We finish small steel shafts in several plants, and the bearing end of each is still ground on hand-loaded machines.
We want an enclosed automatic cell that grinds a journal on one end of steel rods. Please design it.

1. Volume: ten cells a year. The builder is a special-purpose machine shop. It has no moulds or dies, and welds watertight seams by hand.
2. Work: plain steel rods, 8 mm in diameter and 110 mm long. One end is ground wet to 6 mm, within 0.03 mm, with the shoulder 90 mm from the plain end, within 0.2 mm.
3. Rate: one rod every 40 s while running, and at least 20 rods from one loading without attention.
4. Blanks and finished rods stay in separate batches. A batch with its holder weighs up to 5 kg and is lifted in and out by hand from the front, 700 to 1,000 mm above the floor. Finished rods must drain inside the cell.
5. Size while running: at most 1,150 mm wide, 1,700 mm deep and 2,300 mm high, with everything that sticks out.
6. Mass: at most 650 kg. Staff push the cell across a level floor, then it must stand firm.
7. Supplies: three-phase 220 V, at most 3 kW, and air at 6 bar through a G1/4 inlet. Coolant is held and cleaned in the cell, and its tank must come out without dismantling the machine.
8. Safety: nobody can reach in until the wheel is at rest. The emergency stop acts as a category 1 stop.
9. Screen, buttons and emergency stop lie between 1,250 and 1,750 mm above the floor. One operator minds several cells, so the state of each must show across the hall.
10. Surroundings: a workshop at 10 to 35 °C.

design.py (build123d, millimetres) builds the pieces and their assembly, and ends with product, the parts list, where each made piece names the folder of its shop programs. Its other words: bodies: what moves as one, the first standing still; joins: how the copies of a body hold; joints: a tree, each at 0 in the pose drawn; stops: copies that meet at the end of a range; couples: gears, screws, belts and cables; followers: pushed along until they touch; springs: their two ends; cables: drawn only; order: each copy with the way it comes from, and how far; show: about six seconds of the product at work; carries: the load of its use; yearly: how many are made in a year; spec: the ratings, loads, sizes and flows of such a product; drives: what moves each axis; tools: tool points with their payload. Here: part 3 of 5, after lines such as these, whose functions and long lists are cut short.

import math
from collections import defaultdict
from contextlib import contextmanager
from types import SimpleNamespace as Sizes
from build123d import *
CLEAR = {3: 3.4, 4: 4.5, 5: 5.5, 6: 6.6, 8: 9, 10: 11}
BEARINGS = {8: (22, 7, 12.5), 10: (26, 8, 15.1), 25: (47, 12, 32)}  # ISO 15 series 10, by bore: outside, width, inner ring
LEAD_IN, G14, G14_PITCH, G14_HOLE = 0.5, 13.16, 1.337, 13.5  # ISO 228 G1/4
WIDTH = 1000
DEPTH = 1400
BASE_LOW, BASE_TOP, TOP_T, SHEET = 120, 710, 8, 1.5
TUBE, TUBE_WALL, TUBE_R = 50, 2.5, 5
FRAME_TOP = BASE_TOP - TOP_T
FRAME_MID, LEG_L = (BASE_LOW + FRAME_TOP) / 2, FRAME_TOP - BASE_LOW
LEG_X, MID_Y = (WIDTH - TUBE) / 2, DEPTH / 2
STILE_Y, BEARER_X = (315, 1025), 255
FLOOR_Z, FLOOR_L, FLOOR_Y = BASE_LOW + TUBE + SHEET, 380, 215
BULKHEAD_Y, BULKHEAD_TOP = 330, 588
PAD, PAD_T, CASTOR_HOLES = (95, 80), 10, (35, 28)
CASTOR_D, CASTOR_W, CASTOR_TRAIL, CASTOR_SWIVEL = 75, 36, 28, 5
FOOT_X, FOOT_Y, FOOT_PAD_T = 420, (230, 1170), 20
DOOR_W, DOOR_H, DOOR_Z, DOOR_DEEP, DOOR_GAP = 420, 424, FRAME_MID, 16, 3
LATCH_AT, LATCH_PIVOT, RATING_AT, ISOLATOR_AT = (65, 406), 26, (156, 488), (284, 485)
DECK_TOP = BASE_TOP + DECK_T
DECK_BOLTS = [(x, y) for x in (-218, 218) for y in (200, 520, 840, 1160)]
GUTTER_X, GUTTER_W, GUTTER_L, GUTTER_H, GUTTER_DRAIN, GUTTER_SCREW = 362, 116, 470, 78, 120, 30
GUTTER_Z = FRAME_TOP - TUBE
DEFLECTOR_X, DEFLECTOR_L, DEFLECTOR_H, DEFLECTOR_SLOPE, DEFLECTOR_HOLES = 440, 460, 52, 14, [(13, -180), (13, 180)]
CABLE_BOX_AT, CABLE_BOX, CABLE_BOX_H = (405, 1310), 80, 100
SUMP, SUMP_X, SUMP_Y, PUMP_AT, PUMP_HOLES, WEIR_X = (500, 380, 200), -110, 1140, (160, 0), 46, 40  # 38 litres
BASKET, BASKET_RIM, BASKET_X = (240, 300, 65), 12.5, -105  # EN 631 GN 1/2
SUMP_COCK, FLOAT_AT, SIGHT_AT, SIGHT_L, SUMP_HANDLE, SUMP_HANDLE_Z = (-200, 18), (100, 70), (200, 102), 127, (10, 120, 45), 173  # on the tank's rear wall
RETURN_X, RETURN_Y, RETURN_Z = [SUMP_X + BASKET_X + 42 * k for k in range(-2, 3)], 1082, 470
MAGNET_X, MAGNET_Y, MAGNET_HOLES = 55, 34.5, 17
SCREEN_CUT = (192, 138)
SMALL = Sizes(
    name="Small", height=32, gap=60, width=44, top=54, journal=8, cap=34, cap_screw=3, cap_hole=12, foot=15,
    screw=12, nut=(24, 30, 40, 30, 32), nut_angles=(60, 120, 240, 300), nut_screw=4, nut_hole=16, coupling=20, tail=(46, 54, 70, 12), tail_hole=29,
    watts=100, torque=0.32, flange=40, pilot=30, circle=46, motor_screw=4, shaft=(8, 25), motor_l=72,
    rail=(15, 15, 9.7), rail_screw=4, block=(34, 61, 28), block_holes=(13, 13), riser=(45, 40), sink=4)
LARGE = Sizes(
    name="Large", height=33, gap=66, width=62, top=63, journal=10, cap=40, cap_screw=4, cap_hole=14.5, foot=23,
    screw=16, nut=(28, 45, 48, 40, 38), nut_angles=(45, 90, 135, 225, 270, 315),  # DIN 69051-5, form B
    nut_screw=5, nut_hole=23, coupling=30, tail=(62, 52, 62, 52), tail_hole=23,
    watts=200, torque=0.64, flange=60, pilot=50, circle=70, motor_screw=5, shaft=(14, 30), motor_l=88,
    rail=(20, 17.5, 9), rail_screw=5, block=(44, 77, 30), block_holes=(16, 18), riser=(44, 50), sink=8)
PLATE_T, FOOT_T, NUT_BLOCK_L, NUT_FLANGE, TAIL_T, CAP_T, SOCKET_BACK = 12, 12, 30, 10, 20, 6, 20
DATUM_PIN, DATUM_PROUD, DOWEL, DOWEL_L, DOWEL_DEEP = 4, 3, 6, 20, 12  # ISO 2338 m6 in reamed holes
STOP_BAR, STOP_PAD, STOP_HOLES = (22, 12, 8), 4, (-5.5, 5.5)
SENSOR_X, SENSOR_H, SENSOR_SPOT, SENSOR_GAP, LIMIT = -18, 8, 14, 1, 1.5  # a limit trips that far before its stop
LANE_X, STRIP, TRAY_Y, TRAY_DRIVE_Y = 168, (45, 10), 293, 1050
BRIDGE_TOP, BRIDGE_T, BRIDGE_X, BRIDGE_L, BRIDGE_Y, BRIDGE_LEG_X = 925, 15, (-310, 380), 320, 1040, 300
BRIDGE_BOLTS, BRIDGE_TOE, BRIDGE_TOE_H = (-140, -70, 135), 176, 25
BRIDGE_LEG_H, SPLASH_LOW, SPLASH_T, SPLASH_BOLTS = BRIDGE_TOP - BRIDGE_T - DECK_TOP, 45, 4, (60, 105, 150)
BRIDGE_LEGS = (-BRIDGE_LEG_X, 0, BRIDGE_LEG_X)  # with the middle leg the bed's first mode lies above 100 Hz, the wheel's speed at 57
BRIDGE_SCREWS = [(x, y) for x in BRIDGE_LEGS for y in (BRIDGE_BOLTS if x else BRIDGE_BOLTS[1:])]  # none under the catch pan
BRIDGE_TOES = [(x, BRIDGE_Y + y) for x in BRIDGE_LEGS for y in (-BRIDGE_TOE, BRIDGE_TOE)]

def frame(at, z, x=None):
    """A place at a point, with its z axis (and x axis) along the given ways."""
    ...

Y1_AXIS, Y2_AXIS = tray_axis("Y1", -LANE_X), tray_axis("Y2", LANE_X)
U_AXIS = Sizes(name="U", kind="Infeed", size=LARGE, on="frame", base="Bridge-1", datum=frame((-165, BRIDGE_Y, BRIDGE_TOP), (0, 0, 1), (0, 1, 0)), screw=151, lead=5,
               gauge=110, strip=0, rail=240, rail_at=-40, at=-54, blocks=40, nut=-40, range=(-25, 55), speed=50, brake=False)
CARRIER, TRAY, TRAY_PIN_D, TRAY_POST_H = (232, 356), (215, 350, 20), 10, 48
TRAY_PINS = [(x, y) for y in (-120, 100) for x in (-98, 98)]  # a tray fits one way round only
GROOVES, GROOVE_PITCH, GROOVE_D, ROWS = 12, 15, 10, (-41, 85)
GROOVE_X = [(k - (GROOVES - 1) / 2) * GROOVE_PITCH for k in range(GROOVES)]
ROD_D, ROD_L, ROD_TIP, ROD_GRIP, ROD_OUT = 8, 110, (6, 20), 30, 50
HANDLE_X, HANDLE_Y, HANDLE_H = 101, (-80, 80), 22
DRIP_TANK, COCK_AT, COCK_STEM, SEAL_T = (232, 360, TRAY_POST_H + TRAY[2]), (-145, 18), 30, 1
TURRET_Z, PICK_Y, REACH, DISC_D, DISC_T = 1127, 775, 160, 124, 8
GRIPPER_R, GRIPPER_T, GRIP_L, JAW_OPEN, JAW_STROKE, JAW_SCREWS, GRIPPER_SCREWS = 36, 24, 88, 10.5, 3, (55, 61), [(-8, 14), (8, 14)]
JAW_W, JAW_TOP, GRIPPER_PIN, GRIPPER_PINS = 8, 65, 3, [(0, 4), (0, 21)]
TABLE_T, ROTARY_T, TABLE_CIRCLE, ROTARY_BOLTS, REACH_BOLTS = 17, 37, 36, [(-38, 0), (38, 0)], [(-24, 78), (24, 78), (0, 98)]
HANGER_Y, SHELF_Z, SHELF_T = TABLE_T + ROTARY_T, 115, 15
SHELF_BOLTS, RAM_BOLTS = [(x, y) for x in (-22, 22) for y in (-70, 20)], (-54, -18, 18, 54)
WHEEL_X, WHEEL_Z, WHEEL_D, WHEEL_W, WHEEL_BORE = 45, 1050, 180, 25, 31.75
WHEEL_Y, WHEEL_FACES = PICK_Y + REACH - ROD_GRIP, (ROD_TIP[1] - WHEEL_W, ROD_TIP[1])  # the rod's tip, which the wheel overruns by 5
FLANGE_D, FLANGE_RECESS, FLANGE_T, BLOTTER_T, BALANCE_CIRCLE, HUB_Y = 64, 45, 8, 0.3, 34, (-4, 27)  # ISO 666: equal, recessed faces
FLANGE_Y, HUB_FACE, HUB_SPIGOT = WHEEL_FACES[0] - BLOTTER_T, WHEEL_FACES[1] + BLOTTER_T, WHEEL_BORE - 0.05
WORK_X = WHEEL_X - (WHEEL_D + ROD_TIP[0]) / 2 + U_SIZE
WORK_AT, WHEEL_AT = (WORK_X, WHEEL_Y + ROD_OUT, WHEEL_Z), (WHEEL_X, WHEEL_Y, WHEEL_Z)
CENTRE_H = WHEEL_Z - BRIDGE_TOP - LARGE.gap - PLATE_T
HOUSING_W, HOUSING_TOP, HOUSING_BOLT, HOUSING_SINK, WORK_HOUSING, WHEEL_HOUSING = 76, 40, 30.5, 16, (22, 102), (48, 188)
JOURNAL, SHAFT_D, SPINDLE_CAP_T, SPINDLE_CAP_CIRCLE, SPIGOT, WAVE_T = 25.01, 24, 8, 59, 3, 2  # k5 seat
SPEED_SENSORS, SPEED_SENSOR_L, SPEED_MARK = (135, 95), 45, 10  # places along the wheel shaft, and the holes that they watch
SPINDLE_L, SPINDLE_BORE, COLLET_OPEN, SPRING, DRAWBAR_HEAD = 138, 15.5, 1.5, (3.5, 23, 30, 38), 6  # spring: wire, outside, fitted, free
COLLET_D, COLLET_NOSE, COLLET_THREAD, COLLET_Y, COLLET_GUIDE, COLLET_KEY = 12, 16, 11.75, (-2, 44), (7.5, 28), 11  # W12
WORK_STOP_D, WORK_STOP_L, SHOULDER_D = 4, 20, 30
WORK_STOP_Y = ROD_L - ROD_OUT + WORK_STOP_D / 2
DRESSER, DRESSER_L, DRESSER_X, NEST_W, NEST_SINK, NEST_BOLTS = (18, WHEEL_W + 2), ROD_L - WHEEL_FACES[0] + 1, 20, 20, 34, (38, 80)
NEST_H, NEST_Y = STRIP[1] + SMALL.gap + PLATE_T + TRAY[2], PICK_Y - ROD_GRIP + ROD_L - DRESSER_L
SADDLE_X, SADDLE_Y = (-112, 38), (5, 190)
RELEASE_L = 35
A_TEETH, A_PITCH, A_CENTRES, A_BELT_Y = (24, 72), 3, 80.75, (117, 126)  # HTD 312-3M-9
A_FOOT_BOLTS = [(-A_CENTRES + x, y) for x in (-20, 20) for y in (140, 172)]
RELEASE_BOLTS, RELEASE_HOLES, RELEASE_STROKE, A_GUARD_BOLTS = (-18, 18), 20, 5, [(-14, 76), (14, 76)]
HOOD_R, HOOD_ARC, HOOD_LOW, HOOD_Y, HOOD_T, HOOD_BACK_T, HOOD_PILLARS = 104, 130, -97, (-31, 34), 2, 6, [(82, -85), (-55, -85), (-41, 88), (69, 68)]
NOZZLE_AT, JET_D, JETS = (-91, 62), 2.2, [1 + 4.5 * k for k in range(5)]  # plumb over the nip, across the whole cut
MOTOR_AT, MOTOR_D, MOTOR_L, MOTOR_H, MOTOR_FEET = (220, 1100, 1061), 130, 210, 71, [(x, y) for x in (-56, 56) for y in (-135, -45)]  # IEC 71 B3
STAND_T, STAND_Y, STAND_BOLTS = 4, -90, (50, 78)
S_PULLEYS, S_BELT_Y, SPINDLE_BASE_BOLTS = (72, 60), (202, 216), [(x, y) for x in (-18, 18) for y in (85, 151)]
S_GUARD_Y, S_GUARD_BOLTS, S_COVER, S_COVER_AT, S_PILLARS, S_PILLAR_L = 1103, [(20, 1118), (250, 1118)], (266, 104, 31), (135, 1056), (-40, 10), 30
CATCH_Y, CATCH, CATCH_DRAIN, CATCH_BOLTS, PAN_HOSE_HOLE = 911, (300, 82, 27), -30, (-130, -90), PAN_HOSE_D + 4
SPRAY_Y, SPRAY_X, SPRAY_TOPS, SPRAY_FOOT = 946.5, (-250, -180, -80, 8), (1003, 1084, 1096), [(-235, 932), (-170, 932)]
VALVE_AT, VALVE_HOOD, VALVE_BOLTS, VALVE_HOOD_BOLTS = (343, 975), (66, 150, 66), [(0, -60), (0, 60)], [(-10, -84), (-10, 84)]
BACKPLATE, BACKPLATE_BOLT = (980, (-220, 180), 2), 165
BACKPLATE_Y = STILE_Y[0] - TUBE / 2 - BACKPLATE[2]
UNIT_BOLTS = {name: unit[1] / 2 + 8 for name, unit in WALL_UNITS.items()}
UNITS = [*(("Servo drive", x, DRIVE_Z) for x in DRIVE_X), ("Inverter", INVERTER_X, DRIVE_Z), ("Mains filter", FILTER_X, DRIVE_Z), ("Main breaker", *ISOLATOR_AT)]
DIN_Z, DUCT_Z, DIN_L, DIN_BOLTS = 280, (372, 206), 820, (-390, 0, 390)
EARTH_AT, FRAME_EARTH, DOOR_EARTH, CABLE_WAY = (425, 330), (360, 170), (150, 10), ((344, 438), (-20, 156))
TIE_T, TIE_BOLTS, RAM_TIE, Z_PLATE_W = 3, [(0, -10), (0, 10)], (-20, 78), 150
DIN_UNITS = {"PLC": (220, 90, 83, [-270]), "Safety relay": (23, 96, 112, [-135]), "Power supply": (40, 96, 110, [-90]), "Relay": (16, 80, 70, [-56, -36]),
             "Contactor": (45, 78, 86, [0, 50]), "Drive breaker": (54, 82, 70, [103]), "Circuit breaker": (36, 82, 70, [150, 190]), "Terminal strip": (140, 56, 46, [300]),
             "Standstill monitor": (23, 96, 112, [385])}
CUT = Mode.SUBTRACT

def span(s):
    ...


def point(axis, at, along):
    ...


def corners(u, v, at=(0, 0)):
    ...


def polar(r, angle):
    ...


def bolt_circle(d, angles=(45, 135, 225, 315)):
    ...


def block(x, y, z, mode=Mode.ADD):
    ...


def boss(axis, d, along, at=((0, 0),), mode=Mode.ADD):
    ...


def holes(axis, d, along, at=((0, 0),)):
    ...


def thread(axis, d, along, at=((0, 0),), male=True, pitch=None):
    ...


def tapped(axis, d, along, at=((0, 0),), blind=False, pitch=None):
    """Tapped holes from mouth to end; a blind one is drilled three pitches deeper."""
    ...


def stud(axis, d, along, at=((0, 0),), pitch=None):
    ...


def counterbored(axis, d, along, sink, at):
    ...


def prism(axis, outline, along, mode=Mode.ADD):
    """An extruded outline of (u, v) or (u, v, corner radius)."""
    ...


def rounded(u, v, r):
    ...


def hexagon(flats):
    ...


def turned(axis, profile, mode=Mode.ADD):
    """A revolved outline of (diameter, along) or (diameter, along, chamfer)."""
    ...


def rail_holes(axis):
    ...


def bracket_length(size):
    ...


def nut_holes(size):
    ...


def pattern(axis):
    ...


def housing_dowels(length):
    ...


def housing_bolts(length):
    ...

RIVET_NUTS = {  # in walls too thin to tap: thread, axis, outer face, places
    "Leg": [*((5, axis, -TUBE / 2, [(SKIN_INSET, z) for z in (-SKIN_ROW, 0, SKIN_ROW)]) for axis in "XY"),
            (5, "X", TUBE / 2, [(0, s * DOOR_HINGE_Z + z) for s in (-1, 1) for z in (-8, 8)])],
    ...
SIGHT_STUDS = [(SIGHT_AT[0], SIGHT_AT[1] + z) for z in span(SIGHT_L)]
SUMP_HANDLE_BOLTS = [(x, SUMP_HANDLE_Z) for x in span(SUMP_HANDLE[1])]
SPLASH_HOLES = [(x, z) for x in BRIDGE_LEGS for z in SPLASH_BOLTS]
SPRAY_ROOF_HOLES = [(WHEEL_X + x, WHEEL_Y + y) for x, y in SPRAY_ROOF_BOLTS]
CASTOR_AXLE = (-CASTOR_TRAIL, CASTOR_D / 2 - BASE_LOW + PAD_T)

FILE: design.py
def make_door_magnet():
    with BuildPart() as magnet:
        block(54, 16, (0, 8))
        holes("Z", CLEAR[5], (0, 8), [(-MAGNET_HOLES, 0), (MAGNET_HOLES, 0)])
        holes("Z", 10.5, (5, 8), [(-MAGNET_HOLES, 0), (MAGNET_HOLES, 0)])
    return magnet.part


TOWER_D, TOWER_BODY, TOWER_LENS = 40, 118, 38


def make_tower_body():
    with BuildPart() as body:
        boss("Z", TOWER_D, (0, TOWER_BODY))
        stud("Z", 22, (0, -14), pitch=1.5)
        holes("Z", 10, (-14, 10))
    return body.part


def make_tower_lens():
    with BuildPart() as lens:
        ribs = [p for z in range(7, TOWER_LENS - 4, 6) for p in ((TOWER_D, z - 1), (TOWER_D - 1, z), (TOWER_D, z + 1))]
        turned("Z", [(0, 0), (TOWER_D, 0, 1), *ribs, (TOWER_D, TOWER_LENS, 1), (0, TOWER_LENS)])
    return lens.part


def make_screen_case():
    with BuildPart() as case:
        prism("Z", rounded(206, 156, 5), (0, 6))
        chamfer(case.edges().group_by(Axis.Z)[-1], 1.5)
        block(SCREEN_CUT[0] - 0.6, SCREEN_CUT[1] - 0.6, (-34, 0))
        for i, j in corners(1, 1):
            block((54 * i, 66 * i), (j * (SCREEN_CUT[1] / 2 - 4), j * SCREEN_CUT[1] / 2), (-SHEET - 16, -SHEET - 10), CUT)
        block(158, (-35, 57), (4, 6), CUT)
        holes("Z", 4, (5, 6), [(-81, -61)])
    return case.part


def make_screen_clip():
    with BuildPart() as clip:
        block(12, (0, 9), (-16, 0))
        block(12, (-4, 0), (-16, -10))
    return clip.part


def make_display(w, h):
    with BuildPart() as glass:
        block(w, h, (4, 5))
    return glass.part


def make_pressure_switch():
    with BuildPart() as switch:
        prism("Z", rounded(36, 36, 2), (0, 5))
        chamfer(switch.edges().group_by(Axis.Z)[-1], 1.5)
        block(31, 31, (-30, 0))
        block(24, (-6, 12), (4, 5), CUT)
        for x in (-8, 0, 8):
            block((x - 3, x + 3), (-13, -9), (5, 6))
    return switch.part


def make_button_body():
    with BuildPart() as body:
        prism("Z", [(-15, -15, 14), (15, -15, 14), (15, 29, 2), (-15, 29, 2)], (0, 2))
        block(25, (17, 26), (1.5, 2), CUT)  # window for the legend
        boss("Z", 29, (2, 9))
        chamfer(body.edges().group_by(Axis.Z)[-1], 1.5)
        stud("Z", 22, (0, -14), pitch=1.5)
        block(14, 16, (-45, -14))
    return body.part


def make_button_cap():
    with BuildPart() as cap:
        turned("Z", [(0, 9), (22, 9), (22, 13, 1), (0, 13)])
    return cap.part


def make_stop_collar():
    with BuildPart() as body:
        turned("Z", [(0, 0), (62, 0), (62, 2), (29, 2), (29, 12), (0, 12)])
        stud("Z", 22, (0, -14), pitch=1.5)
        block(14, 16, (-50, -14))
    return body.part


def make_stop_mushroom():
    with BuildPart() as head:
        boss("Z", 20, (12, 18))
        boss("Z", 40, (18, 30))
        fillet(head.edges().group_by(Axis.Z)[-1], 6)
        holes("Z", 5, (18, 30), bolt_circle(43, range(15, 360, 30)))  # flutes, to twist it free
    return head.part


# ==== Bought pieces: screw axes
def rail_section(size, play=0):
    w, h = size.rail[0] / 2 + play, size.rail[1]
    side = [(w, 0), (w, h - 9 + play), (w - 2, h - 7 + play), (w - 2, h - 5 - play), (w, h - 3 - play), (w, h + play)]
    return side + [(-x, z) for x, z in side[::-1]]


def make_rail(axis):
    with BuildPart() as rail:
        size = axis.size
        prism("Y", rail_section(size), axis.rail)
        counterbored("Z", size.rail_screw, (size.rail[1], 0), size.rail[1] - size.rail[2], [(0, y) for y in rail_holes(axis)])
    return rail.part


def make_guide_block(size):
    with BuildPart() as guide:
        w, l, h = size.block
        block(w, size.riser[1], (4.5, h))
        block(w - 1, l, (4.5, h - 1))
        prism("Y", rail_section(size, 0.03), l, CUT)
        tapped("Z", size.rail_screw, (h, h - 6.5), corners(*size.block_holes))
    return guide.part


def make_ball_screw(axis):
    size, end = axis.size, -axis.screw
    d, j, wide = size.screw, size.journal, BEARINGS[size.journal][1]
    k5 = j + 0.005
    with BuildPart() as screw:
        turned("Y", [(0, end - wide - 2), (k5, end - wide - 2, LEAD_IN), (k5, end - 1), (j + 4, end - 1), (d, end + 2), (d, -3), (j + 4, 0), (j, 0),
                     (j, 2 * wide + 12), (j - 2, 2 * wide + 12), (j - 2, 2 * wide + 25, LEAD_IN), (0, 2 * wide + 25)])
        thread("Y", j, (2 * wide + 12, 2 * wide), pitch=1)
    return screw.part


def make_ball_nut(size):
    body, length, flange, flats, _ = size.nut
    with BuildPart() as nut:
        turned("Y", [(size.screw + 0.1, -NUT_FLANGE), (flange, -NUT_FLANGE), (flange, 0), (body - 0.04, 0), (body - 0.04, length - NUT_FLANGE), (size.screw + 0.1, length - NUT_FLANGE)])
        block(flats, 2 * length, 2 * flange, Mode.INTERSECT)
        holes("Y", CLEAR[size.nut_screw], (-NUT_FLANGE, 0), [(u, v - size.height) for u, v in nut_holes(size)])
    return nut.part


def make_lock_nut(size):
    with BuildPart() as nut:
        boss("Y", size.journal + 4, (0, 4))
        prism("Y", hexagon(size.journal + 6), (4, 10))
        tapped("Y", size.journal, (0, 10), pitch=1)
    return nut.part


def make_coupling(size):
    with BuildPart() as coupling:
        d, a, b = size.coupling, size.journal - 2, size.shaft[0]
        turned("Y", [(a, 0), (d, 0), (d, 11), (d - 3, 11), (d - 3, 17), (d, 17), (d, 28), (b, 28), (b, 14), (a, 14)])
    return coupling.part


def servo_length(size, brake=False):
    return size.motor_l + (37 if brake else 0)


def make_servo(size, brake=False):
    """The flange lies on y = 0 and the body along +y, with the socket for power and encoder on its +x side."""
    with BuildPart() as motor:
        f, length = size.flange, servo_length(size, brake)
        prism("Y", rounded(f, f, 3), (0, length))
        holes("Y", f / 4 + 2, (6, length), bolt_circle(size.circle + 2))
        holes("Y", CLEAR[size.motor_screw], (0, 6), bolt_circle(size.circle))
        boss("Y", size.pilot - 0.03, (-2.5, 0))
        holes("Y", size.shaft[0] + 0.1, (-2.5, 52))
        holes("Y", f / 2 + 0.6, (9.9, 44.1))
        block((f / 2, f / 2 + 10), (length - SOCKET_BACK - 9, length - SOCKET_BACK + 9), 16)
    return motor.part


def make_servo_shaft(size):
    with BuildPart() as shaft:
        d, length = size.shaft
        turned("Y", [(0, -length), (d, -length, LEAD_IN), (d, 10), (size.flange / 2, 10), (size.flange / 2, 44), (d, 44), (d, 51), (0, 51)])
    return shaft.part


def make_stop_pad():
    with BuildPart() as pad:
        block(STOP_BAR[0], (0, STOP_PAD), (1, STOP_BAR[2]))
    return pad.part


def make_sensor():
    with BuildPart() as sensor:
        block(12, (-7, SENSOR_SPOT + 6), (0, SENSOR_H))
        counterbored("Z", 3, (SENSOR_H, 0), 4, [(0, 0)])
    return sensor.part


# ==== Bought pieces: trays, head and grinder
def make_rod(ground):
    with BuildPart() as rod:
        tip = [(ROD_TIP[0], 0), ROD_TIP, (ROD_D, ROD_TIP[1])] if ground else [(ROD_D, 0, LEAD_IN)]
        turned("Y", [(0, 0), *tip, (ROD_D, ROD_L, LEAD_IN), (0, ROD_L)])
    return rod.part


def make_bow_handle(d, length, high, screw):
    with BuildPart() as handle:
        a, b = span(length)
        with BuildLine(Plane.YZ):
            FilletPolyline((a, 0), (a, high - d / 2), (b, high - d / 2), (b, 0), radius=1.5 * d)
        with BuildSketch(), Locations((0, a)):
            Circle(d / 2)
        sweep()
        tapped("Z", screw, (0, 2 * screw), [(0, a), (0, b)])
    return handle.part


def make_drain_cock():
    with BuildPart() as cock:
        prism("Z", hexagon(19), (0, 44))
        boss("Z", 10, (44, 56))
        boss("Y", 9, (0, 16), [(0, COCK_STEM)])
        holes("Y", 5.1, (7, 16), [(0, COCK_STEM)])
        stud("Z", G14, (0, -9), pitch=G14_PITCH)
        holes("Z", 7, (-9, 56))
    return cock.part


def make_cock_handle():
    with BuildPart() as handle:
        block(36, (16, 20), (COCK_STEM - 4, COCK_STEM + 4))
        boss("Y", 16, (16, 20), [(-18, COCK_STEM), (18, COCK_STEM)])
        boss("Y", 5, (7, 16), [(0, COCK_STEM)])
    return handle.part


REACH_FRONT = HANGER_Y - 264


def make_reach_body():
    with BuildPart() as body:
        block(70, (REACH_FRONT, HANGER_Y - 12), (86, SHELF_Z))
        prism("Y", [(-10, 86), (-15, 76), (15, 76), (10, 86)], (REACH_FRONT, HANGER_Y - 12))
        tapped("Z", 6, (SHELF_Z, SHELF_Z - 14), SHELF_BOLTS)
        block((35, 45), (REACH_FRONT + REACH + 20, REACH_FRONT + REACH + 40), (76, 100))  # stroke stop
    return body.part


def make_reach_table():
    with BuildPart() as table:
        block(69, (REACH_FRONT, HANGER_Y), (65, 85.9))
        prism("Y", [(-10.1, 86), (-15.15, 75.9), (15.15, 75.9), (10.1, 86)], (REACH_FRONT, HANGER_Y - 12), CUT)
        block(69, (HANGER_Y - 12, HANGER_Y), (65, 110))
        block((34, 45), (REACH_FRONT, REACH_FRONT + 20), (70, 84))
        tapped("Y", 6, (HANGER_Y, HANGER_Y - 10), REACH_BOLTS)
    return table.part


def make_rotary_body():
    with BuildPart() as body:
        prism("Y", rounded(117, 65, 3), (TABLE_T, HANGER_Y))
        holes("Y", 30.1, (TABLE_T, TABLE_T + 25))
        tapped("Y", 8, (HANGER_Y, HANGER_Y - 16), ROTARY_BOLTS)
        boss("X", 10, (58, 74), [(TABLE_T + 18, -16), (TABLE_T + 18, 16)])
    return body.part


def make_rotary_table():
    with BuildPart() as table:
        turned("Y", [(20, 0), (60, 0), (60, TABLE_T - 0.1), (30, TABLE_T - 0.1), (30, TABLE_T + 24.9), (20, TABLE_T + 24.9)])
        tapped("Y", 5, (0, 10), bolt_circle(TABLE_CIRCLE))
    return table.part


def make_gripper_body():
    with BuildPart() as body:
        block(30, GRIPPER_T, (0, 42))
        block(38, 16, (42, 50))
        block(2 * JAW_OPEN + 10, 8.1, (44, 50), CUT)
        block(2 * JAW_OPEN + 10, 11.1, (44, 47.1), CUT)
        block(2, 16, (42, 50))
        tapped("Y", 4, (-GRIPPER_T / 2, -2), GRIPPER_SCREWS)
        holes("Y", GRIPPER_PIN + 0.02, (-GRIPPER_T / 2, -7), GRIPPER_PINS)
    return body.part


def make_gripper_jaw():
    with BuildPart() as jaw:
        block((0, 5), JAW_W, (47, JAW_TOP))
        block((JAW_STROKE - JAW_OPEN + 1, 5), 11, (44.05, 47.05))
        holes("X", CLEAR[3], (0, 5), [(0, z) for z in JAW_SCREWS])
    return jaw.part


def make_collet():
    with BuildPart() as collet:
        (nose, end), head, body, jaws = COLLET_Y, COLLET_NOSE - 0.04, COLLET_D - 0.04, ROD_D - 0.04
        turned("Y", [(jaws, nose, LEAD_IN), (head, nose), (head, 0), (body, COLLET_GUIDE[0]), (body, end - 13), (COLLET_THREAD, end - 13), (COLLET_THREAD, end),
                     (8.3, end), (8.3, 14), (jaws, 14)])
        with Locations(*(Rot(0, a, 0) * Pos(0, 10, 5) for a in (60, 180, 300))):
            Box(0.6, 28, 10, mode=CUT)
        block(2.05, (8, end), (5.2, 7), CUT)  # keyway
        thread("Y", COLLET_THREAD, (end, end - 13))
    return collet.part


def make_collet_key():
    with BuildPart() as key:
        boss("Z", 2, (0, 1.5))
        stud("Z", 3, (1.5, 6))
        prism("Z", hexagon(1.5), (4, 6), CUT)
    return key.part


def make_release_cylinder():
    with BuildPart() as cylinder:
        prism("Y", rounded(52, 52, 4), (0, RELEASE_L))
        holes("Y", 16.1, (0, 8))
        holes("Y", 40.1, (8, 18 + RELEASE_STROKE))
        holes("Y", CLEAR[5], (0, RELEASE_L), corners(RELEASE_HOLES, RELEASE_HOLES))
    return cylinder.part


def make_release_piston():
    with BuildPart() as piston:
        tip = SPINDLE_L + SPRING[2] + DRAWBAR_HEAD + RELEASE_STROKE - COLLET_OPEN - SADDLE_Y[1] - PLATE_T
        boss("Y", 16, (tip, 18))
        boss("Y", 40, (8 + RELEASE_STROKE, 18 + RELEASE_STROKE))
    return piston.part


A_PULLEYS = [round(z * A_PITCH / math.pi - 0.76, 2) for z in A_TEETH]


def make_pulley(d, bore, belt, teeth=0, flange=0, keyed=False):
    """A rim with teeth or six PJ grooves, and a hub with two set screws. A toothed one has a flange in front (-1) or behind (1)."""
    with BuildPart() as pulley:
        a, b, hub = belt[0] - 0.5, belt[1] + 0.5, min(bore + 12, int(d))
        turned("Y", [(0, a), (d, a), (d, b), (hub, b), (hub, b + 7), (0, b + 7)])
        if teeth:
            holes("Y", 1.9, (a, b), [polar(d / 2 - 0.3, 360 * (k + 0.5) / teeth) for k in range(teeth)])
            boss("Y", d + 4, (a - 1, a) if flange < 0 else (b, b + 1))
        else:
            for y in (sum(belt) / 2 + 2.34 * (k - 2.5) for k in range(6)):
                turned("Y", [(d + 1, y - 0.95), (d + 1, y + 0.95), (d - 4.2, y)], CUT)
        holes("Y", bore, (a - 1, b + 7))
        if keyed:
            block(5.03, (a, b + 7), (-bore / 2 - 2.3, 0), CUT)  # DIN 6885
        tapped("Z", 4, (hub / 2, bore / 2 - 1), [(0, b + 3.5)])
        tapped("X", 4, (hub / 2, bore / 2 - 1), [(b + 3.5, 0)])
    return pulley.part


def make_belt(motor, motor_d, driven_d, along, t):
    # the back of the belt without its teeth or ribs
    with BuildPart() as belt:
        for grow, mode in ((t, Mode.ADD), (0, CUT)):
            a, b, centre = driven_d / 2 + grow, motor_d / 2 + grow, Vector(*motor)
            way, lean = math.degrees(math.atan2(centre.Y, centre.X)), math.degrees(math.acos((a - b) / centre.length))
            near = [Vector(*polar(a, way + k)) for k in (lean, 180, -lean)]
            far = [centre + Vector(*polar(b, way + k)) for k in (-lean, 0, lean)]
            with BuildSketch(Plane.XZ.offset(-along[0])):
                with BuildLine():
                    ThreePointArc(*near)
                    Line(near[2], far[0])
                    ThreePointArc(*far)
                    Line(far[2], near[0])
                make_face()
            extrude(amount=along[1] - along[0], dir=(0, 1, 0), mode=mode)
    return belt.part


def make_wheel_motor():
    """The shaft's shoulder lies on y = 0; the fan cowl faces the front of the machine."""
    with BuildPart() as motor:
        turned("Y", [(0, -MOTOR_L), (MOTOR_D, -MOTOR_L, 12), (MOTOR_D, -150), (112, -150), (112, -20), (MOTOR_D - 6, -20), (MOTOR_D - 6, 0, 8), (0, 0)])
        with Locations(*(Rot(0, a, 0) * Pos(0, -85, 59) for a in range(-120, 121, 20))):
            Box(3, 130, 10)
        for x in (-1, 1):
            prism("Y", [(x * 30, -45), (x * 40, -MOTOR_H), (x * 68, -MOTOR_H), (x * 68, 10 - MOTOR_H), (x * 48, 10 - MOTOR_H), (x * 42, -35)], (-147, -33))
        with Locations(Rot(0, 68, 0) * Pos(0, -105, 80)):
            Box(66, 76, 50)
        for d in (40, 64, 88):
            turned("Y", [(d, -MOTOR_L), (d + 12, -MOTOR_L), (d + 12, 3 - MOTOR_L), (d, 3 - MOTOR_L)], CUT)
        holes("Y", 14.1, (-160, 0))
        holes("Y", 62.6, (-125.1, -44.9))
        holes("Z", 7, (-MOTOR_H, 10 - MOTOR_H), MOTOR_FEET)
    return motor.part


def make_wheel_motor_shaft():
    with BuildPart() as shaft:
        turned("Y", [(0, -159), (14, -159), (14, -125), (62, -125), (62, -45), (14, -45), (14, 30, LEAD_IN), (0, 30)])
        block(5, (4, 26), (-9, 0))  # its key, DIN 6885
    return shaft.part


def make_pillar(length):
    with BuildPart() as pillar:
        prism("Z", hexagon(8), (0, length))
        stud("Z", 5, (0, -7))
        tapped("Z", 5, (length, length - 10))
    return pillar.part


def make_nozzle():
    with BuildPart() as nozzle:
        jets = [(0, y - HOOD_Y[1] - HOOD_BACK_T) for y in JETS]
        prism("Y", hexagon(14), (0, 6))
        stud("Y", 10, (0, -HOOD_BACK_T))
        boss("Y", 8, (jets[0][1] - 4, 16))
        holes("Y", 6.5, (jets[0][1] - 2, 16))
        holes("Z", JET_D, (-5, 0), jets)
    return nozzle.part


def make_dresser():
    """A diamond roll, wider than the wheel. It turns in the collet while the infeed plunges it into the slowed wheel, and so trues the rim parallel to the work."""
    with BuildPart() as dresser:
        d, wide = DRESSER
        turned("Y", [(0, 0), (d, 0), (d, wide), (ROD_D, wide), (ROD_D, DRESSER_L, LEAD_IN), (0, DRESSER_L)])
    return dresser.part


def make_work_stop():
    """Its hardened shoulder lies across the work spindle, and the collet draws the rod's end against it."""
    with BuildPart() as screw:
        boss("Z", 7, (0, 3))
        boss("Z", WORK_STOP_D - 0.02, (-WORK_STOP_L, 0))
        stud("Z", 3, (-WORK_STOP_L, -WORK_STOP_L - 7))
        prism("Z", hexagon(2), (1, 3), CUT)
    return screw.part


def make_speed_sensor():
    """Its face lies on z = 0, and its lead leaves the other end."""
    with BuildPart() as sensor:
        stud("Z", 8, (SPEED_SENSOR_L, 0), pitch=1)
    return sensor.part


def make_valve_block():
    with BuildPart() as valves:
        block(52, 134, (0, 20))
        for k in range(6):
            block(48, (17 * k - 50, 17 * k - 35), (20, 42))
        holes("Z", CLEAR[5], (0, 20), VALVE_BOLTS)
    return valves.part


# ==== Assembly, in the order of the work. Each copy is noted with its place, its body and the way that it comes from.
# Every thread on the deck, the slides and the spindles gets thread locker, which also seals it; the joins leave it out
PLACES, BODIES = defaultdict(list), defaultdict(list, frame=[])
ORDER, JOINS, JOINTS, STOPS, COUPLES, DRIVES, TOOLS = [], [], [], [], [], [], []
HERE = {"datum": Location(), "body": "frame", "steps": ORDER}
UP, DOWN, FRONT, BACK, LEFT, RIGHT = (0, 0, 1), (0, 0, -1), (0, -1, 0), (0, 1, 0), (-1, 0, 0), (1, 0, 0)


@contextmanager
def within(place=Location(), body=None, steps=None):
    before = dict(HERE)
    HERE.update(datum=before["datum"] * place, body=body or before["body"], steps=before["steps"] if steps is None else steps)
    yield
    HERE.update(before)


def world(at):
    return [round(v, 3) for v in (HERE["datum"] * Pos(*at)).position]


def heading(way):
    return [round(v, 6) for v in (HERE["datum"] * Pos(*way)).position - HERE["datum"].position]


def step(names, way, travel=60):
    """way: where it comes from, or a list of straight moves from its place outward."""
    how = {"path": [heading(move) for move in way]} if isinstance(way, list) else {"from": heading(way), "travel": travel}
    HERE["steps"].append({"put": names, **how})
    return names


def place(piece, at=Location(), body=None):
    PLACES[piece].append(HERE["datum"] * at)
    BODIES[body or HERE["body"]].append(name := f"{piece}-{len(PLACES[piece])}")
    return name


def put(piece, at=Location(), way=UP, travel=60, body=None):
    return step([place(piece, at, body)], way, travel)[0]


def put_all(piece, places, way=UP, travel=60):
    return step([place(piece, at) for at in places], way, travel)


def nuts(d, way, along, at):
    axis = "XYZ"[[abs(v) for v in way].index(1)]
    return put_all(f"Nut M{d}", [frame(point(axis, p, along), way) for p in at], way, 20)


def join(how, first, *others):
    JOINS.extend([first, other, how] for other in others)
    return first

def screws(piece, way, along, at, *further):
    """Screws whose heads face that way and bear at that coordinate; further moves bring them in from outside."""
    axis, travel = "XYZ"[[abs(v) for v in way].index(1)], int(piece.rpartition("x")[2]) + 2
    return put_all(piece, [frame(point(axis, p, along), way) for p in at], [Vector(way) * travel, *further] if further else way, travel)


def dowels(d, length, into, way, top, at):
    """Pressed in from that way, until their ends lie at that coordinate."""
    axis = "XYZ"[[abs(v) for v in way].index(1)]
    join("press", into, *put_all(f"Dowel {d}x{length}", [frame(point(axis, p, top), way) * Pos(0, 0, -length) for p in at], way, length + 2))


@contextmanager
def group(name, way, travel=60):
    HERE["steps"].append({"group": name, "steps": (steps := [])})
    with within(steps=steps):
        yield
    step(["@" + name], way, travel)


def joint(name, kind, moves, at, way, **more):
    JOINTS.append({"name": name, "type": kind, "on": HERE["body"], "moves": moves, "at": world(at), "axis": heading(way), **more})


def stop(name, at, *pair):
    STOPS.append({"joint": name, "at": at, "between": pair})


def drive(name, by, rated, peak, speed, brake=False):
    DRIVES.append({"joint": name, "by": by, "rated": rated, "peak": peak, "speed": speed, "brake": brake})


def fit_gland(at, cable_d):
    with within(at):
        put("Cable gland" if cable_d > 9 else "Small cable gland", travel=20)
        put("Panel nut", frame((0, 0, -SHEET), DOWN), DOWN, 20)


def set_rivet_nuts(copy, *further):
    piece, _, number = copy.rpartition("-")
    with within(HERE["datum"].inverse() * PLACES[piece][int(number) - 1]):
        for d, axis, face, at in RIVET_NUTS[piece]:
            way = point(axis, (0, 0), math.copysign(1, face))
            join("crimp", copy, *put_all(f"Rivet nut M{d}", [frame(point(axis, p, face), way) for p in at], [Vector(way) * 15, *further] if further else way, 15))


def fit_earth_stud(at, wall):
    """A screw through the sheet, with a ring terminal and a nut on its face at z = 0."""
    with within(at):
        screws("Button screw M4x8", DOWN, -wall, [(0, 0)])
        put("Earth lug", way=[(0, 0, 10), (60, 0, 0)])
        put("Nut M4", Pos(0, 0, 1), [(0, 0, 10), (60, 0, 0)])


def fit_tie_plate(kind, at, *further):
    with within(at):
        put(f"{kind} tie plate", way=[(0, 0, 14), *further] if further else UP)
        screws("Button screw M5x12", UP, TIE_T, TIE_BOLTS, *further)


def weld_base():
    low, high, ends = BASE_LOW + TUBE / 2, FRAME_TOP - TUBE / 2, (TUBE / 2, DEPTH - TUBE / 2)
    faces = [("End tube", Pos(0, ends[0])), ("Side tube", Pos(LEG_X, MID_Y) * Rot(0, 0, 90)), ("End tube", Pos(0, ends[1]) * Rot(0, 0, 180)), ("Side tube", Pos(-LEG_X, MID_Y) * Rot(0, 0, 270))]
    feet = [(-LEG_X, ends[0]), (LEG_X, ends[0]), (LEG_X, ends[1]), (-LEG_X, ends[1])]
    legs = put_all("Leg", [Pos(*p, FRAME_MID) * Rot(0, 0, 180 * (k // 2)) * Rot(0, 180 * k, 0) for k, p in enumerate(feet)])
    lower = [join("weld", put(name, Pos(0, 0, low) * at, DOWN), legs[k], legs[k - 3]) for k, (name, at) in enumerate(faces)]  # MIG welds
    upper = [join("weld", put(name, Pos(0, 0, high) * at * Rot(0, 180, 0)), legs[k], legs[k - 3]) for k, (name, at) in enumerate(faces)]
    for y, middle, end in zip(STILE_Y, (FLOOR_Y, DEPTH - FLOOR_Y), lower[::2]):
        bearer = join("weld", put("Cross bearer", Pos(0, y, low) * Rot(180, 0, 0), DOWN), lower[1], lower[3])
        join("weld", put("Floor", Pos(0, middle, BASE_LOW + TUBE), BACK, DEPTH), end, bearer)
    join("weld", put("Bulkhead", way=RIGHT, travel=WIDTH), "Floor-1", "Stile-1", "Stile-2")
    for y in STILE_Y:
        stiles = [join("weld", put("Stile", Pos(s * LEG_X, y, FRAME_MID), (s, 0, 0)), lower[2 - s], upper[2 - s]) for s in (-1, 1)]
        join("weld", put("Cross bearer", Pos(0, y, high - TUBE), travel=110), *stiles)
    for x in (-BEARER_X, BEARER_X):
        join("weld", put("Deck bearer", Pos(x, MID_Y, high)), upper[0], upper[2])
    join("weld", put("Latch bar", Pos(0, DOOR_DEEP + 2.5, FRAME_MID), FRONT), lower[0], upper[0])
    join("weld", put("Hose bracket", Pos(0, RETURN_Y, RETURN_Z), LEFT, WIDTH / 2), "Stile-3")
    join("weld", put("Top plate", Pos(0, 0, BASE_TOP)), *upper)
    for s in (-1, 1):
        join("weld", put("Cable box", Pos(s * CABLE_BOX_AT[0], CABLE_BOX_AT[1], BASE_TOP)), "Top plate-1")
        for y in FOOT_Y:
            join("weld", put("Foot pad", Pos(s * FOOT_X, y, BASE_LOW - FOOT_PAD_T) * Rot(0, 0, 90 - 90 * s), DOWN), lower[2 - s])
    castors = [Pos(math.copysign(WIDTH - PAD[0], x) / 2, MID_Y + math.copysign(DEPTH - PAD[1], y - MID_Y) / 2, BASE_LOW - PAD_T) for x, y in feet]
    for at, leg in zip(castors, legs):
        join("weld", put("Castor pad", at, DOWN), leg)
    for leg in legs:
        set_rivet_nuts(leg, (0, -60, 0))
    for tube in (*lower, *upper, "Cross bearer-3", "Cross bearer-4"):
        set_rivet_nuts(tube)
    for stile, out in (("Stile-1", -60), ("Stile-2", 60)):
        set_rivet_nuts(stile, (out, 0, 0))
    fit_earth_stud(Pos(*FRAME_EARTH, FLOOR_Z), SHEET)
    swivel = Rot(0, 0, CASTOR_SWIVEL)
    for k, at in enumerate(castors, 1):
        with within(at):
            fork, wheel = f"castor fork {k}", f"castor wheel {k}"
            step([place("Castor plate"), place("Castor fork", swivel, fork), place("Castor wheel", swivel, wheel)], DOWN)
            joint(fork, "hinge", fork, (0, 0, -16), UP)
            with within(swivel, fork):
                joint(wheel, "hinge", wheel, (0, *CASTOR_AXLE), RIGHT)
            for x, y in corners(*CASTOR_HOLES):
                screws("Hex bolt M8x12", DOWN, -3, [(x, y)], (2 * x, 2 * y, 0))
    for x, y in ((s * FOOT_X, y) for s in (-1, 1) for y in FOOT_Y):
        with group(f"foot {len(PLACES['Levelling foot']) + 1}", DOWN):
            put("Levelling foot", Pos(x, y))
            put("Foot nut", Pos(x, y, BASE_LOW - FOOT_PAD_T - 8))
    for s in (-1, 1):
        join("press", put("Cable bush", Pos(s * CABLE_BOX_AT[0], CABLE_BOX_AT[1], BASE_TOP + CABLE_BOX_H)), f"Cable box-{(s + 3) // 2}")


def fit_electrics():
    join("press", put("Cable entry", Pos(0, BULKHEAD_Y + SHEET), BACK), "Bulkhead-1")
    with within(frame((0, BACKPLATE_Y, 0), FRONT, RIGHT)):
        with group("switchgear", [(0, 0, 10), (-WIDTH, 0, 0)]):
            set_rivet_nuts(put("Backplate", Pos(0, FRAME_MID)))
            join("press", put("Edge grommet", Pos(0, FRAME_MID)), "Backplate-1")
            for name, x, z in UNITS:
                put(name, Pos(x, z))
                screws("Button screw M4x12", UP, 4, [(x, z - UNIT_BOLTS[name]), (x, z + UNIT_BOLTS[name])])
            for name, z, grip in (("DIN rail", DIN_Z, 1), *(("Wiring duct", z, 2) for z in DUCT_Z)):
                put(name, Pos(0, z))
                screws("Button screw M4x10", UP, grip, [(x, z) for x in DIN_BOLTS])
            fit_earth_stud(Pos(*EARTH_AT), BACKPLATE[2])
            for name, (*_, places) in DIN_UNITS.items():
                join("snap", "DIN rail-1", *put_all(name, [Pos(x, DIN_Z) for x in places]))
        for s in (-1, 1):
            screws("Button screw M6x16", UP, 0, [(s * LEG_X, FRAME_MID + z) for z in (-BACKPLATE_BOLT, BACKPLATE_BOLT)], (s * 60, 0, 0))
        join("press", put("Breaker shaft", Pos(*ISOLATOR_AT), travel=300), "Main breaker-1")  # the drive's own grub screw holds it


def sealed_screws(piece, z, at):
    put_all("Bonded seal M5", [Pos(*p, z) for p in at], UP, 100)
    screws(piece, UP, z + SEAL_T, at)


def fit_cock(name, at):
    with within(at):
        cock = step([place("Drain cock"), place("Cock handle", body=f"{name} handle")], UP)
        joint(name, "hinge", f"{name} handle", (0, 12, COCK_STEM), BACK, range=(0, 90), holds_by=cock)
        put("Cock nut", frame((0, 0, -SHEET), DOWN), DOWN, 20)


def fit_coolant():
    with within(Pos(SUMP_X, SUMP_Y, FLOOR_Z)), group("coolant unit", BACK, SUMP[0]):
        wall = SUMP[1] / 2
        join("rests", put("Coolant tank"), "Floor-2")
        join("weld", put("Weir", frame((WEIR_X, 0, SHEET), RIGHT, BACK), travel=220), "Coolant tank-1")  # TIG
        fit_cock("tank cock", frame(point("Y", SUMP_COCK, wall), BACK, LEFT))  # it drains the settling side; the pump empties its own
        put("Sight glass", Pos(point("Y", SIGHT_AT, wall)), BACK)
        put_all("Cock nut", [frame(point("Y", p, wall - SHEET), FRONT) for p in SIGHT_STUDS], FRONT, 20)
        put("Float switch", frame(point("Y", FLOAT_AT, wall - SHEET), FRONT), [(0, -20, 0), (0, 0, SUMP[2])])
        put("Cock nut", frame(point("Y", FLOAT_AT, wall), BACK), BACK, 20)
        put("Tank handle", frame((0, wall, SUMP_HANDLE_Z), BACK, UP), BACK)
        screws("Button screw M5x10", FRONT, wall - SHEET, SUMP_HANDLE_BOLTS)
        with group("pump", UP, 180):
            join("rests", put("Tank lid", Pos(0, 0, SUMP[2])), "Coolant tank-1")
            put("Coolant pump", Pos(*PUMP_AT, SUMP[2] + 2), travel=180)
            bolts = corners(PUMP_HOLES, PUMP_HOLES, PUMP_AT)
            screws("Cap screw M5x20", UP, SUMP[2] + 10, bolts)
            nuts(5, DOWN, SUMP[2], bolts)
        join("rests", put("Strainer", Pos(BASKET_X, 0, SUMP[2] + 2), travel=100), "Tank lid-1")
    for s, name in ((-1, "Left gutter"), (1, "Right gutter")):
        for y in STILE_Y:
            join("glue", put("Gutter seal", Pos(s * GUTTER_X, y, BASE_TOP)), "Top plate-1")
            with within(Pos(s * GUTTER_X, y, GUTTER_Z)):
                with group(f"gutter {len(PLACES['Drain stub']) + 1}", UP, 120):
                    join("weld", put(name), put("Drain stub", Pos(0, GUTTER_DRAIN), DOWN))  # TIG
                sealed_screws("Button screw M5x12", SHEET, [(-GUTTER_SCREW, 0), (GUTTER_SCREW, 0)])
    put("Deck", Pos(0, 0, DECK_TOP))
    screws("Cap screw M8x25", UP, DECK_TOP, DECK_BOLTS)  # the deck is bedded on sealant, which is left out
    join("press", put("Hose grommet", Pos(CATCH_DRAIN, CATCH_Y, DECK_TOP)), "Deck-1")
    for s in (-1, 1):
        with within(Pos(s * DEFLECTOR_X, STILE_Y[1], BASE_TOP) * Rot(0, 0, 90 - 90 * s)):
            put("Right deflector" if s > 0 else "Left deflector")
            screws("Button screw M5x8", UP, SHEET, DEFLECTOR_HOLES)


def fit_servo(size, at, shaft_body, brake=False):
    with within(at):
        name = "Braked servo" if brake else f"{size.name} servo"
        motor = step([place(name), place(name + " shaft", body=shaft_body)], BACK, 40)
        screws(f"Cap screw M{size.motor_screw}x{4 * size.motor_screw - 4}", BACK, 6, bolt_circle(size.circle))
    return motor


def fit_screw_axis(axis, plate, plate_at):
    """Rails, ball screw, bearings, servo, stops and sensors of one axis, and the plate that it carries.
    The master rail, the drive bracket and the tail block lie against datum pins; the second rail and the nut block are tightened last, as the carriage sets them."""
    size, p, s, nut_y = axis.size, pattern(axis), axis.size.name, axis.at + axis.nut
    carriage, spindle, wide = f"{axis.name} carriage", f"{axis.name} screw", BEARINGS[size.journal][1]

    def bearing(kind, y):
        return step([place(f"{s} {kind} outer ring", frame((0, y, 0), BACK)), place(f"{s} {kind} inner ring", frame((0, y, 0), BACK), spindle)], FRONT, 20)

    with within(axis.datum, axis.on):
        if axis.strip:
            put_all("Rail strip", [Pos(x, axis.rail_at) for x in span(axis.gauge)])
        dowels(DATUM_PIN, 20 if axis.strip else 12, axis.base, UP, axis.strip + DATUM_PROUD, p.rail_pins)
        dowels(DATUM_PIN, 12, axis.base, UP, DATUM_PROUD, p.screw_pins)
        put_all(f"{axis.kind} rail", [Pos(x, axis.rail_at, axis.strip) for x in span(axis.gauge)])
        screws(f"Cap screw M{size.rail_screw}x{20 + axis.strip}", UP, axis.strip + size.rail[2], p.rails)
        for x, y in p.blocks[::-1]:
            put(f"{s} guide block", Pos(x, y, axis.strip), FRONT, y - axis.rail_at + axis.rail / 2 + 42, carriage)
        put_all("Limit sensor", [Pos(*at) * Rot(0, 0, turn) for at, turn in zip(p.sensors, (180, 0, 0))])
        screws("Cap screw M3x10", UP, 4, p.sensors)
        bars = put_all("Stop bar", p.stops)
        screws("Cap screw M4x12", UP, STOP_BAR[2] - 4, p.stop_screws)
        bumpers = [join("glue", pad, bar) for pad, bar in zip(put_all("Stop pad", p.stops), bars)]
        with group(f"{axis.name} drive", UP, 90), within(Pos(0, 0, size.height)):
            put(f"{s} drive bracket", Pos(0, 0, -size.height))
            for y in (wide, 0):
                bearing("thrust", y)
            put(f"{s} bearing cap", frame((0, 0, 0), FRONT, RIGHT), FRONT)
            screws(f"Cap screw M{size.cap_screw}x{4 * size.cap_screw}", FRONT, -CAP_T, corners(size.cap_hole, size.cap_hole))
            with group(f"{axis.name} ball screw", FRONT):
                screw, nut = step([place(f"{axis.kind} ball screw", body=spindle), place(f"{axis.kind} ball nut", Pos(0, nut_y - NUT_BLOCK_L / 2), carriage)], UP)
                holder = put("Tray nut block" if axis.strip else f"{s} nut block", Pos(0, nut_y, -size.height), BACK, 70 - nut_y, carriage)
                with within(Pos(0, 0, -size.height), carriage):
                    screws(f"Cap screw M{size.nut_screw}x20", FRONT, nut_y - NUT_BLOCK_L / 2 - NUT_FLANGE, nut_holes(size))
            put(f"{s} lock nut", Pos(0, 2 * wide), BACK, 80, spindle)
            coupling = put(f"{s} coupling", Pos(0, 2 * wide + 13), BACK, 80, spindle)
            motor = fit_servo(size, Pos(0, bracket_length(size)), spindle, axis.brake)
            join("clamp", coupling, screw, motor[1])
            join("press", bearing("tail", -axis.screw - wide - 1)[1], screw)
            put(f"{s} tail block", Pos(0, -axis.screw, -size.height), FRONT)
        screws("Cap screw M5x20", UP, FOOT_T, p.bracket)
        screws(f"Cap screw M5x{size.tail[3] + 8}", UP, size.tail[3], p.tail)
        joint(axis.name, "slide", carriage, (axis.gauge / 2, axis.at, axis.strip + size.rail[1] / 2), BACK, range=axis.range)
        joint(spindle, "hinge", spindle, (0, wide, size.height), BACK)
        with within(body=carriage):
            put_all(f"{s} riser", [Pos(x, y, axis.strip + size.block[2]) for x, y in p.blocks])
            put(plate, axis.datum.inverse() * plate_at)
            top = axis.strip + size.gap + PLATE_T
            screws(f"Cap screw M{size.rail_screw}x45", UP, top - size.sink, p.block_screws)
            screws("Cap screw M5x16", UP, top - 5, p.nut)
    for end, bumper in zip(axis.range, bumpers):
        stop(axis.name, end, holder, bumper)
    COUPLES.append({"follows": spindle, "drive": axis.name, "ratio": -360 / axis.lead, "between": [screw, nut], "unit": True})
    force = 0.9 * size.torque * 2000 * math.pi / axis.lead
    drive(axis.name, motor, int(force), int(2.95 * force), axis.speed, axis.brake)


CARRIER_TOP = DECK_TOP + STRIP[1] + SMALL.gap + PLATE_T


def fit_tray(z, rod, rows, rests_on):
    with within(Pos(0, 0, z)):
        with group(f"tray {len(PLACES['Tray']) + 1}", UP):
            tray = join("rests", put("Tray"), *rests_on)
            put_all("Tray handle", [Pos(x, 0, TRAY[2]) for x in (-HANDLE_X, HANDLE_X)])
            screws("Cap screw M4x20", DOWN, 6, [(x, y) for x in (-HANDLE_X, HANDLE_X) for y in HANDLE_Y])
        for name in put_all(rod, [Pos(x, y - ROD_L / 2, TRAY[2]) for y in rows for x in GROOVE_X]):
            join("rests", name, tray)


def fit_shuttles():
    for axis, x in ((Y1_AXIS, -LANE_X), (Y2_AXIS, LANE_X)):
        fit_screw_axis(axis, "Carrier", Pos(x, TRAY_Y, CARRIER_TOP - PLATE_T))
    with within(Pos(-LANE_X, TRAY_Y, CARRIER_TOP), "Y1 carriage"):
        put_all("Tray pin", [Pos(*p) for p in TRAY_PINS[:2]])
        fit_tray(0, "Rod blank", ROWS, ["Carrier-1"])
    with within(Pos(LANE_X, TRAY_Y, CARRIER_TOP), "Y2 carriage"):
        put("Drip tank")
        fit_cock("drain cock", frame((DRIP_TANK[0] / 2, *COCK_AT), RIGHT, UP))
        put_all("Bonded seal M8", [Pos(*p, SHEET) for p in TRAY_PINS], UP, 90)
        fit_tray(TRAY_POST_H, "Ground rod", ROWS[1:], put_all("Tray post", [Pos(*p, SHEET + SEAL_T) for p in TRAY_PINS], UP, 90))


def fit_spindle(base, housing_name, shaft_name, length, body, hood=False):
    dowels(DOWEL, DOWEL_L, base, UP, DOWEL_L / 2 - CENTRE_H, housing_dowels(length))
    put(housing_name)
    screws("Cap screw M6x80", UP, HOUSING_TOP - HOUSING_SINK, housing_bolts(length))
    shaft = put(shaft_name, way=FRONT, travel=length[1] + 50, body=body)
    for end, way in zip(length, (FRONT, BACK)):
        with within(Pos(0, end) * Rot(0, 0, 0 if way == FRONT else 180)):
            ring = frame((0, SPIGOT + WAVE_T * (way == BACK), 0), BACK)
            join("press", step([place("Spindle outer ring", ring), place("Spindle inner ring", ring, body)], FRONT, 90)[1], shaft)
            if way == BACK:
                put("Wave spring", frame((0, SPIGOT, 0), BACK), FRONT, 90)
            with group(f"cap {len(PLACES['Spindle cap']) + 1}", FRONT, 90):
                join("press", put("Spindle cap"), put("Shaft seal", frame((0, 0, 0), FRONT), BACK))
            if hood and way == FRONT:
                with within(frame((0, -SPINDLE_CAP_T, 0), FRONT, RIGHT)), group("hood", UP, 75):
                    join("weld", put("Hood back"), put("Hood band", Pos(0, 0, HOOD_BACK_T)))  # TIG, all round
            grip = SPINDLE_CAP_T + HOOD_BACK_T * (hood and way == FRONT)
            screws(f"Cap screw M4x{min(grip + 8, 20)}", FRONT, -grip, bolt_circle(SPINDLE_CAP_CIRCLE))
    return shaft


def fit_pulley(piece, bore, belt, body):
    with within(body=body), group(piece.lower(), BACK, 40):
        name = put(piece)
        screws("Set screw M4x4", UP, bore / 2 + 4, [(0, belt[1] + 4)])
        screws("Set screw M4x4", RIGHT, bore / 2 + 4, [(belt[1] + 4, 0)])
    return name


def fit_workhead():
    fit_screw_axis(U_AXIS, "Saddle", Pos(WORK_AT) * Pos(0, 0, -CENTRE_H))  # its last 5 mm run only with a worn wheel or an empty collet
    with within(Pos(WORK_AT), "U carriage"):
        fit_spindle("Saddle-1", "Workhead housing", "Work spindle", WORK_HOUSING, "work spindle")
        joint("A", "hinge", "work spindle", (0, sum(WORK_HOUSING) / 2, 0), BACK)
        put("Work motor bracket", Pos(-A_CENTRES, 0))
        put_all("Washer M5", [Pos(*p, 10 - CENTRE_H) for p in A_FOOT_BOLTS])
        screws("Cap screw M5x20", UP, 11 - CENTRE_H, A_FOOT_BOLTS)
        with within(Pos(-A_CENTRES, 0)):
            motor = fit_servo(LARGE, Pos(0, WORK_HOUSING[1]) * Rot(0, 0, 180), "work rotor")
            small = fit_pulley("Work motor pulley", LARGE.shaft[0], A_BELT_Y, "work rotor")
            joint("work rotor", "hinge", "work rotor", (0, WORK_HOUSING[1] - 20, 0), BACK)
        belt = put("Toothed belt", way=BACK, travel=40)
        large = fit_pulley("Work pulley", SHAFT_D, A_BELT_Y, "work spindle")
        COUPLES.append({"follows": "work rotor", "drive": "A", "between": [small, large], "belt": belt})
        drive("A", motor, 1.8, 5.4, 3600)
        with within(body="work spindle"):
            joint("collet", "slide", "drawbar", (0, 30, 0), FRONT, range=(0, COLLET_OPEN))
            put("Collet key", Pos(0, COLLET_KEY, COLLET_D / 2 - 0.7))
            put("Collet spring", frame((0, SPINDLE_L, 0), BACK), BACK)
        with within(body="drawbar"):
            put("Collet", way=FRONT, travel=80)
            put("Drawbar", way=BACK, travel=150)
        put("Work stop", Pos(0, WORK_STOP_Y, SHOULDER_D / 2), body="work spindle")
        screws("Set screw M10x10", UP, HOUSING_TOP, [(0, WORK_STOP_Y)])
        put("Release plate", Pos(0, SADDLE_Y[1]), BACK)
        screws("Cap screw M5x20", BACK, SADDLE_Y[1] + PLATE_T, [(x, -CENTRE_H - PLATE_T / 2) for x in RELEASE_BOLTS])
        with within(Pos(0, SADDLE_Y[1] + PLATE_T)):
            cylinder = step([place("Release cylinder"), place("Release piston", body="release piston")], BACK)
            screws("Cap screw M5x45", BACK, RELEASE_L, corners(RELEASE_HOLES, RELEASE_HOLES))
            joint("release", "slide", "release piston", (0, 10, 0), FRONT, range=(0, RELEASE_STROKE))
        air_drive("release", cylinder, (0, RELEASE_STROKE), 720, 100)
        put("Work belt guard", Pos(0, 0, HOUSING_TOP), [(0, 34, 0), (0, 0, 100)])
        screws("Button screw M4x8", UP, HOUSING_TOP + SHEET, A_GUARD_BOLTS)


def air_drive(name, unit, ends, force, speed):
    drive(name, unit, force, force, speed)  # at 6 bar
    for end in ends:
        stop(name, end, *unit[::-1])


S_MOTOR = (MOTOR_AT[0] - WHEEL_X, MOTOR_AT[2] - WHEEL_Z)


def fit_wheel_head():
    with within(Pos(MOTOR_AT)):
        with group("wheel motor", UP, 100):
            put("Motor stand", Pos(0, STAND_Y, BRIDGE_TOP - MOTOR_AT[2]))
            motor = step([place("Wheel motor"), place("Wheel motor shaft", body="wheel rotor")], UP)
            screws("Hex bolt M6x25", DOWN, -MOTOR_H - STAND_T, MOTOR_FEET)
            for x, y in MOTOR_FEET:
                put("Nut M6", Pos(x, y, 10 - MOTOR_H), [(0, 0, 12), (x, 0, 0)])
        foot = BRIDGE_TOP + STAND_T - MOTOR_AT[2]
        for x, y in corners(*STAND_BOLTS):  # a spanner reaches them from the side, to tension the belt
            put("Washer M8", Pos(x, STAND_Y + y, foot), [(0, 0, 10), (0, 2 * y, 0)])
            screws("Hex bolt M8x20", UP, foot + 1.6, [(x, STAND_Y + y)], (0, 2 * y, 0))
        joint("wheel rotor", "hinge", "wheel rotor", (0, -30, 0), FRONT)
    with within(Pos(WHEEL_AT)):
        dowels(DOWEL, DOWEL_L, "Bridge-1", UP, BRIDGE_TOP + DOWEL_L / 2 - WHEEL_Z, housing_dowels(WHEEL_HOUSING))
        put("Wheel head base", Pos(0, 0, BRIDGE_TOP - WHEEL_Z))
        screws("Cap screw M8x70", UP, -CENTRE_H - 22, SPINDLE_BASE_BOLTS)
        fit_spindle("Wheel head base-1", "Wheel housing", "Wheel shaft", WHEEL_HOUSING, "wheel", hood=True)
        joint("S", "hinge", "wheel", (0, sum(WHEEL_HOUSING) / 2, 0), FRONT)
        put_all("Speed sensor", [Pos(0, y, SHOULDER_D / 2 + SENSOR_GAP) for y in SPEED_SENSORS])
        put_all("Sensor nut", [Pos(0, y, SPRAY_TOPS[2] - WHEEL_Z) for y in SPEED_SENSORS])
    put("Spray wall", travel=240)
    screws("Button screw M5x10", UP, BRIDGE_TOP + SHEET, SPRAY_FOOT)
    screws("Button screw M4x8", UP, SPRAY_TOPS[2] + SHEET, SPRAY_ROOF_HOLES)
    put("Ground rod", Pos(WORK_X, WHEEL_Y, WHEEL_Z), FRONT, 80, "work spindle")  # squeezed by the collet's jaws; it stays on the work stop as the collet slides
    cover = frame((S_COVER_AT[0], S_GUARD_Y + SHEET, S_COVER_AT[1]), BACK, RIGHT)
    with group("belt guard", [(0, 36, 0), (0, 0, 20), (0, 30, 0)]):
        put("Wheel belt guard", Pos(0, S_GUARD_Y, BRIDGE_TOP))
        with within(cover):
            put_all("Cover pillar", [Pos(x, 0) for x in S_PILLARS])
            nuts(5, DOWN, -SHEET, [(x, 0) for x in S_PILLARS])
    screws("Button screw M5x10", UP, BRIDGE_TOP + SHEET, S_GUARD_BOLTS, (0, 100, 0))
    with within(Pos(WHEEL_AT)):
        driven = fit_pulley("Wheel pulley", SHAFT_D, S_BELT_Y, "wheel")
        with within(Pos(S_MOTOR[0], 0, S_MOTOR[1])):
            driver = fit_pulley("Wheel motor pulley", 14, S_BELT_Y, "wheel rotor")
        COUPLES.append({"follows": "wheel rotor", "drive": "S", "between": [driver, driven], "belt": put("Ribbed belt", way=BACK, travel=40)})
        drive("S", motor, 2, 4, 20520)
        with within(body="wheel"):
            put("Wheel hub", way=FRONT)
            with group("grinding wheel", FRONT):
                wheel = put("Grinding wheel", frame((0, WHEEL_FACES[0], 0), BACK))
                for y, way in zip(WHEEL_FACES, (FRONT, BACK)):
                    join("glue", put("Blotter", frame((0, y, 0), way), way), wheel)
            put("Wheel flange", Pos(0, FLANGE_Y), FRONT)
            put("Wheel nut", frame((0, FLANGE_Y - FLANGE_T, 0), FRONT), FRONT)
            screws("Set screw M8x8", FRONT, FLANGE_Y - FLANGE_T - 1, bolt_circle(BALANCE_CIRCLE, (90, 270)))
        put("Coolant nozzle", Pos(NOZZLE_AT[0], HOOD_Y[1] + HOOD_BACK_T, NOZZLE_AT[1]), BACK, 50)
        put_all("Hood pillar", [frame((x, HOOD_Y[1], z), FRONT) for x, z in HOOD_PILLARS], FRONT, 75)
        put("Hood front", frame((0, HOOD_Y[0], 0), FRONT, RIGHT), FRONT)
        screws("Button screw M5x10", FRONT, HOOD_Y[0] - HOOD_T, HOOD_PILLARS)
    with within(cover):
        put("Wheel belt cover", frame((0, 0, S_PILLAR_L + SHEET), DOWN, RIGHT))
        screws("Button screw M5x10", UP, S_PILLAR_L + SHEET, [(x, 0) for x in S_PILLARS])


def fit_grinder():
    put_all("Bridge leg", [Pos(x, BRIDGE_Y, DECK_TOP) for x in BRIDGE_LEGS])
    screws("Cap screw M8x35", UP, DECK_TOP + BRIDGE_TOE_H, BRIDGE_TOES)
    put("Bridge", Pos(0, BRIDGE_Y, BRIDGE_TOP))
    screws("Button screw M8x30", UP, BRIDGE_TOP, [(x, BRIDGE_Y + y) for x, y in BRIDGE_SCREWS])  # the infeed's blocks slide on over their heads
    with within(frame((0, BRIDGE_Y + (BRIDGE_L + SPLASH_T) / 2, DECK_TOP), FRONT, RIGHT)):
        put("Splash sheet", way=DOWN, travel=20)
        screws("Button screw M6x16", DOWN, -SPLASH_T / 2, SPLASH_HOLES)
    with within(Pos(DRESSER_X, NEST_Y, DECK_TOP + NEST_H)):
        nest = put("Dresser nest")
        screws("Cap screw M6x80", UP, -NEST_SINK, [(0, y) for y in NEST_BOLTS])
        join("rests", put("Dresser"), nest)
    fit_workhead()
    fit_wheel_head()
    with within(Pos(0, CATCH_Y, BRIDGE_TOP)):
        with group("catch pan", FRONT, CATCH[1] + 5):
            join("weld", put("Catch pan"), put("Pan stub", Pos(CATCH_DRAIN, 0), DOWN))  # TIG
        sealed_screws("Thumb screw M5x10", SHEET, [(x, 0) for x in CATCH_BOLTS])
    with within(Pos(*VALVE_AT, BRIDGE_TOP)):
        put("Valve block")
        screws("Cap screw M5x30", UP, 20, VALVE_BOLTS)
        put("Valve hood", travel=50)
        screws("Cap screw M5x12", UP, 4, VALVE_HOOD_BOLTS)
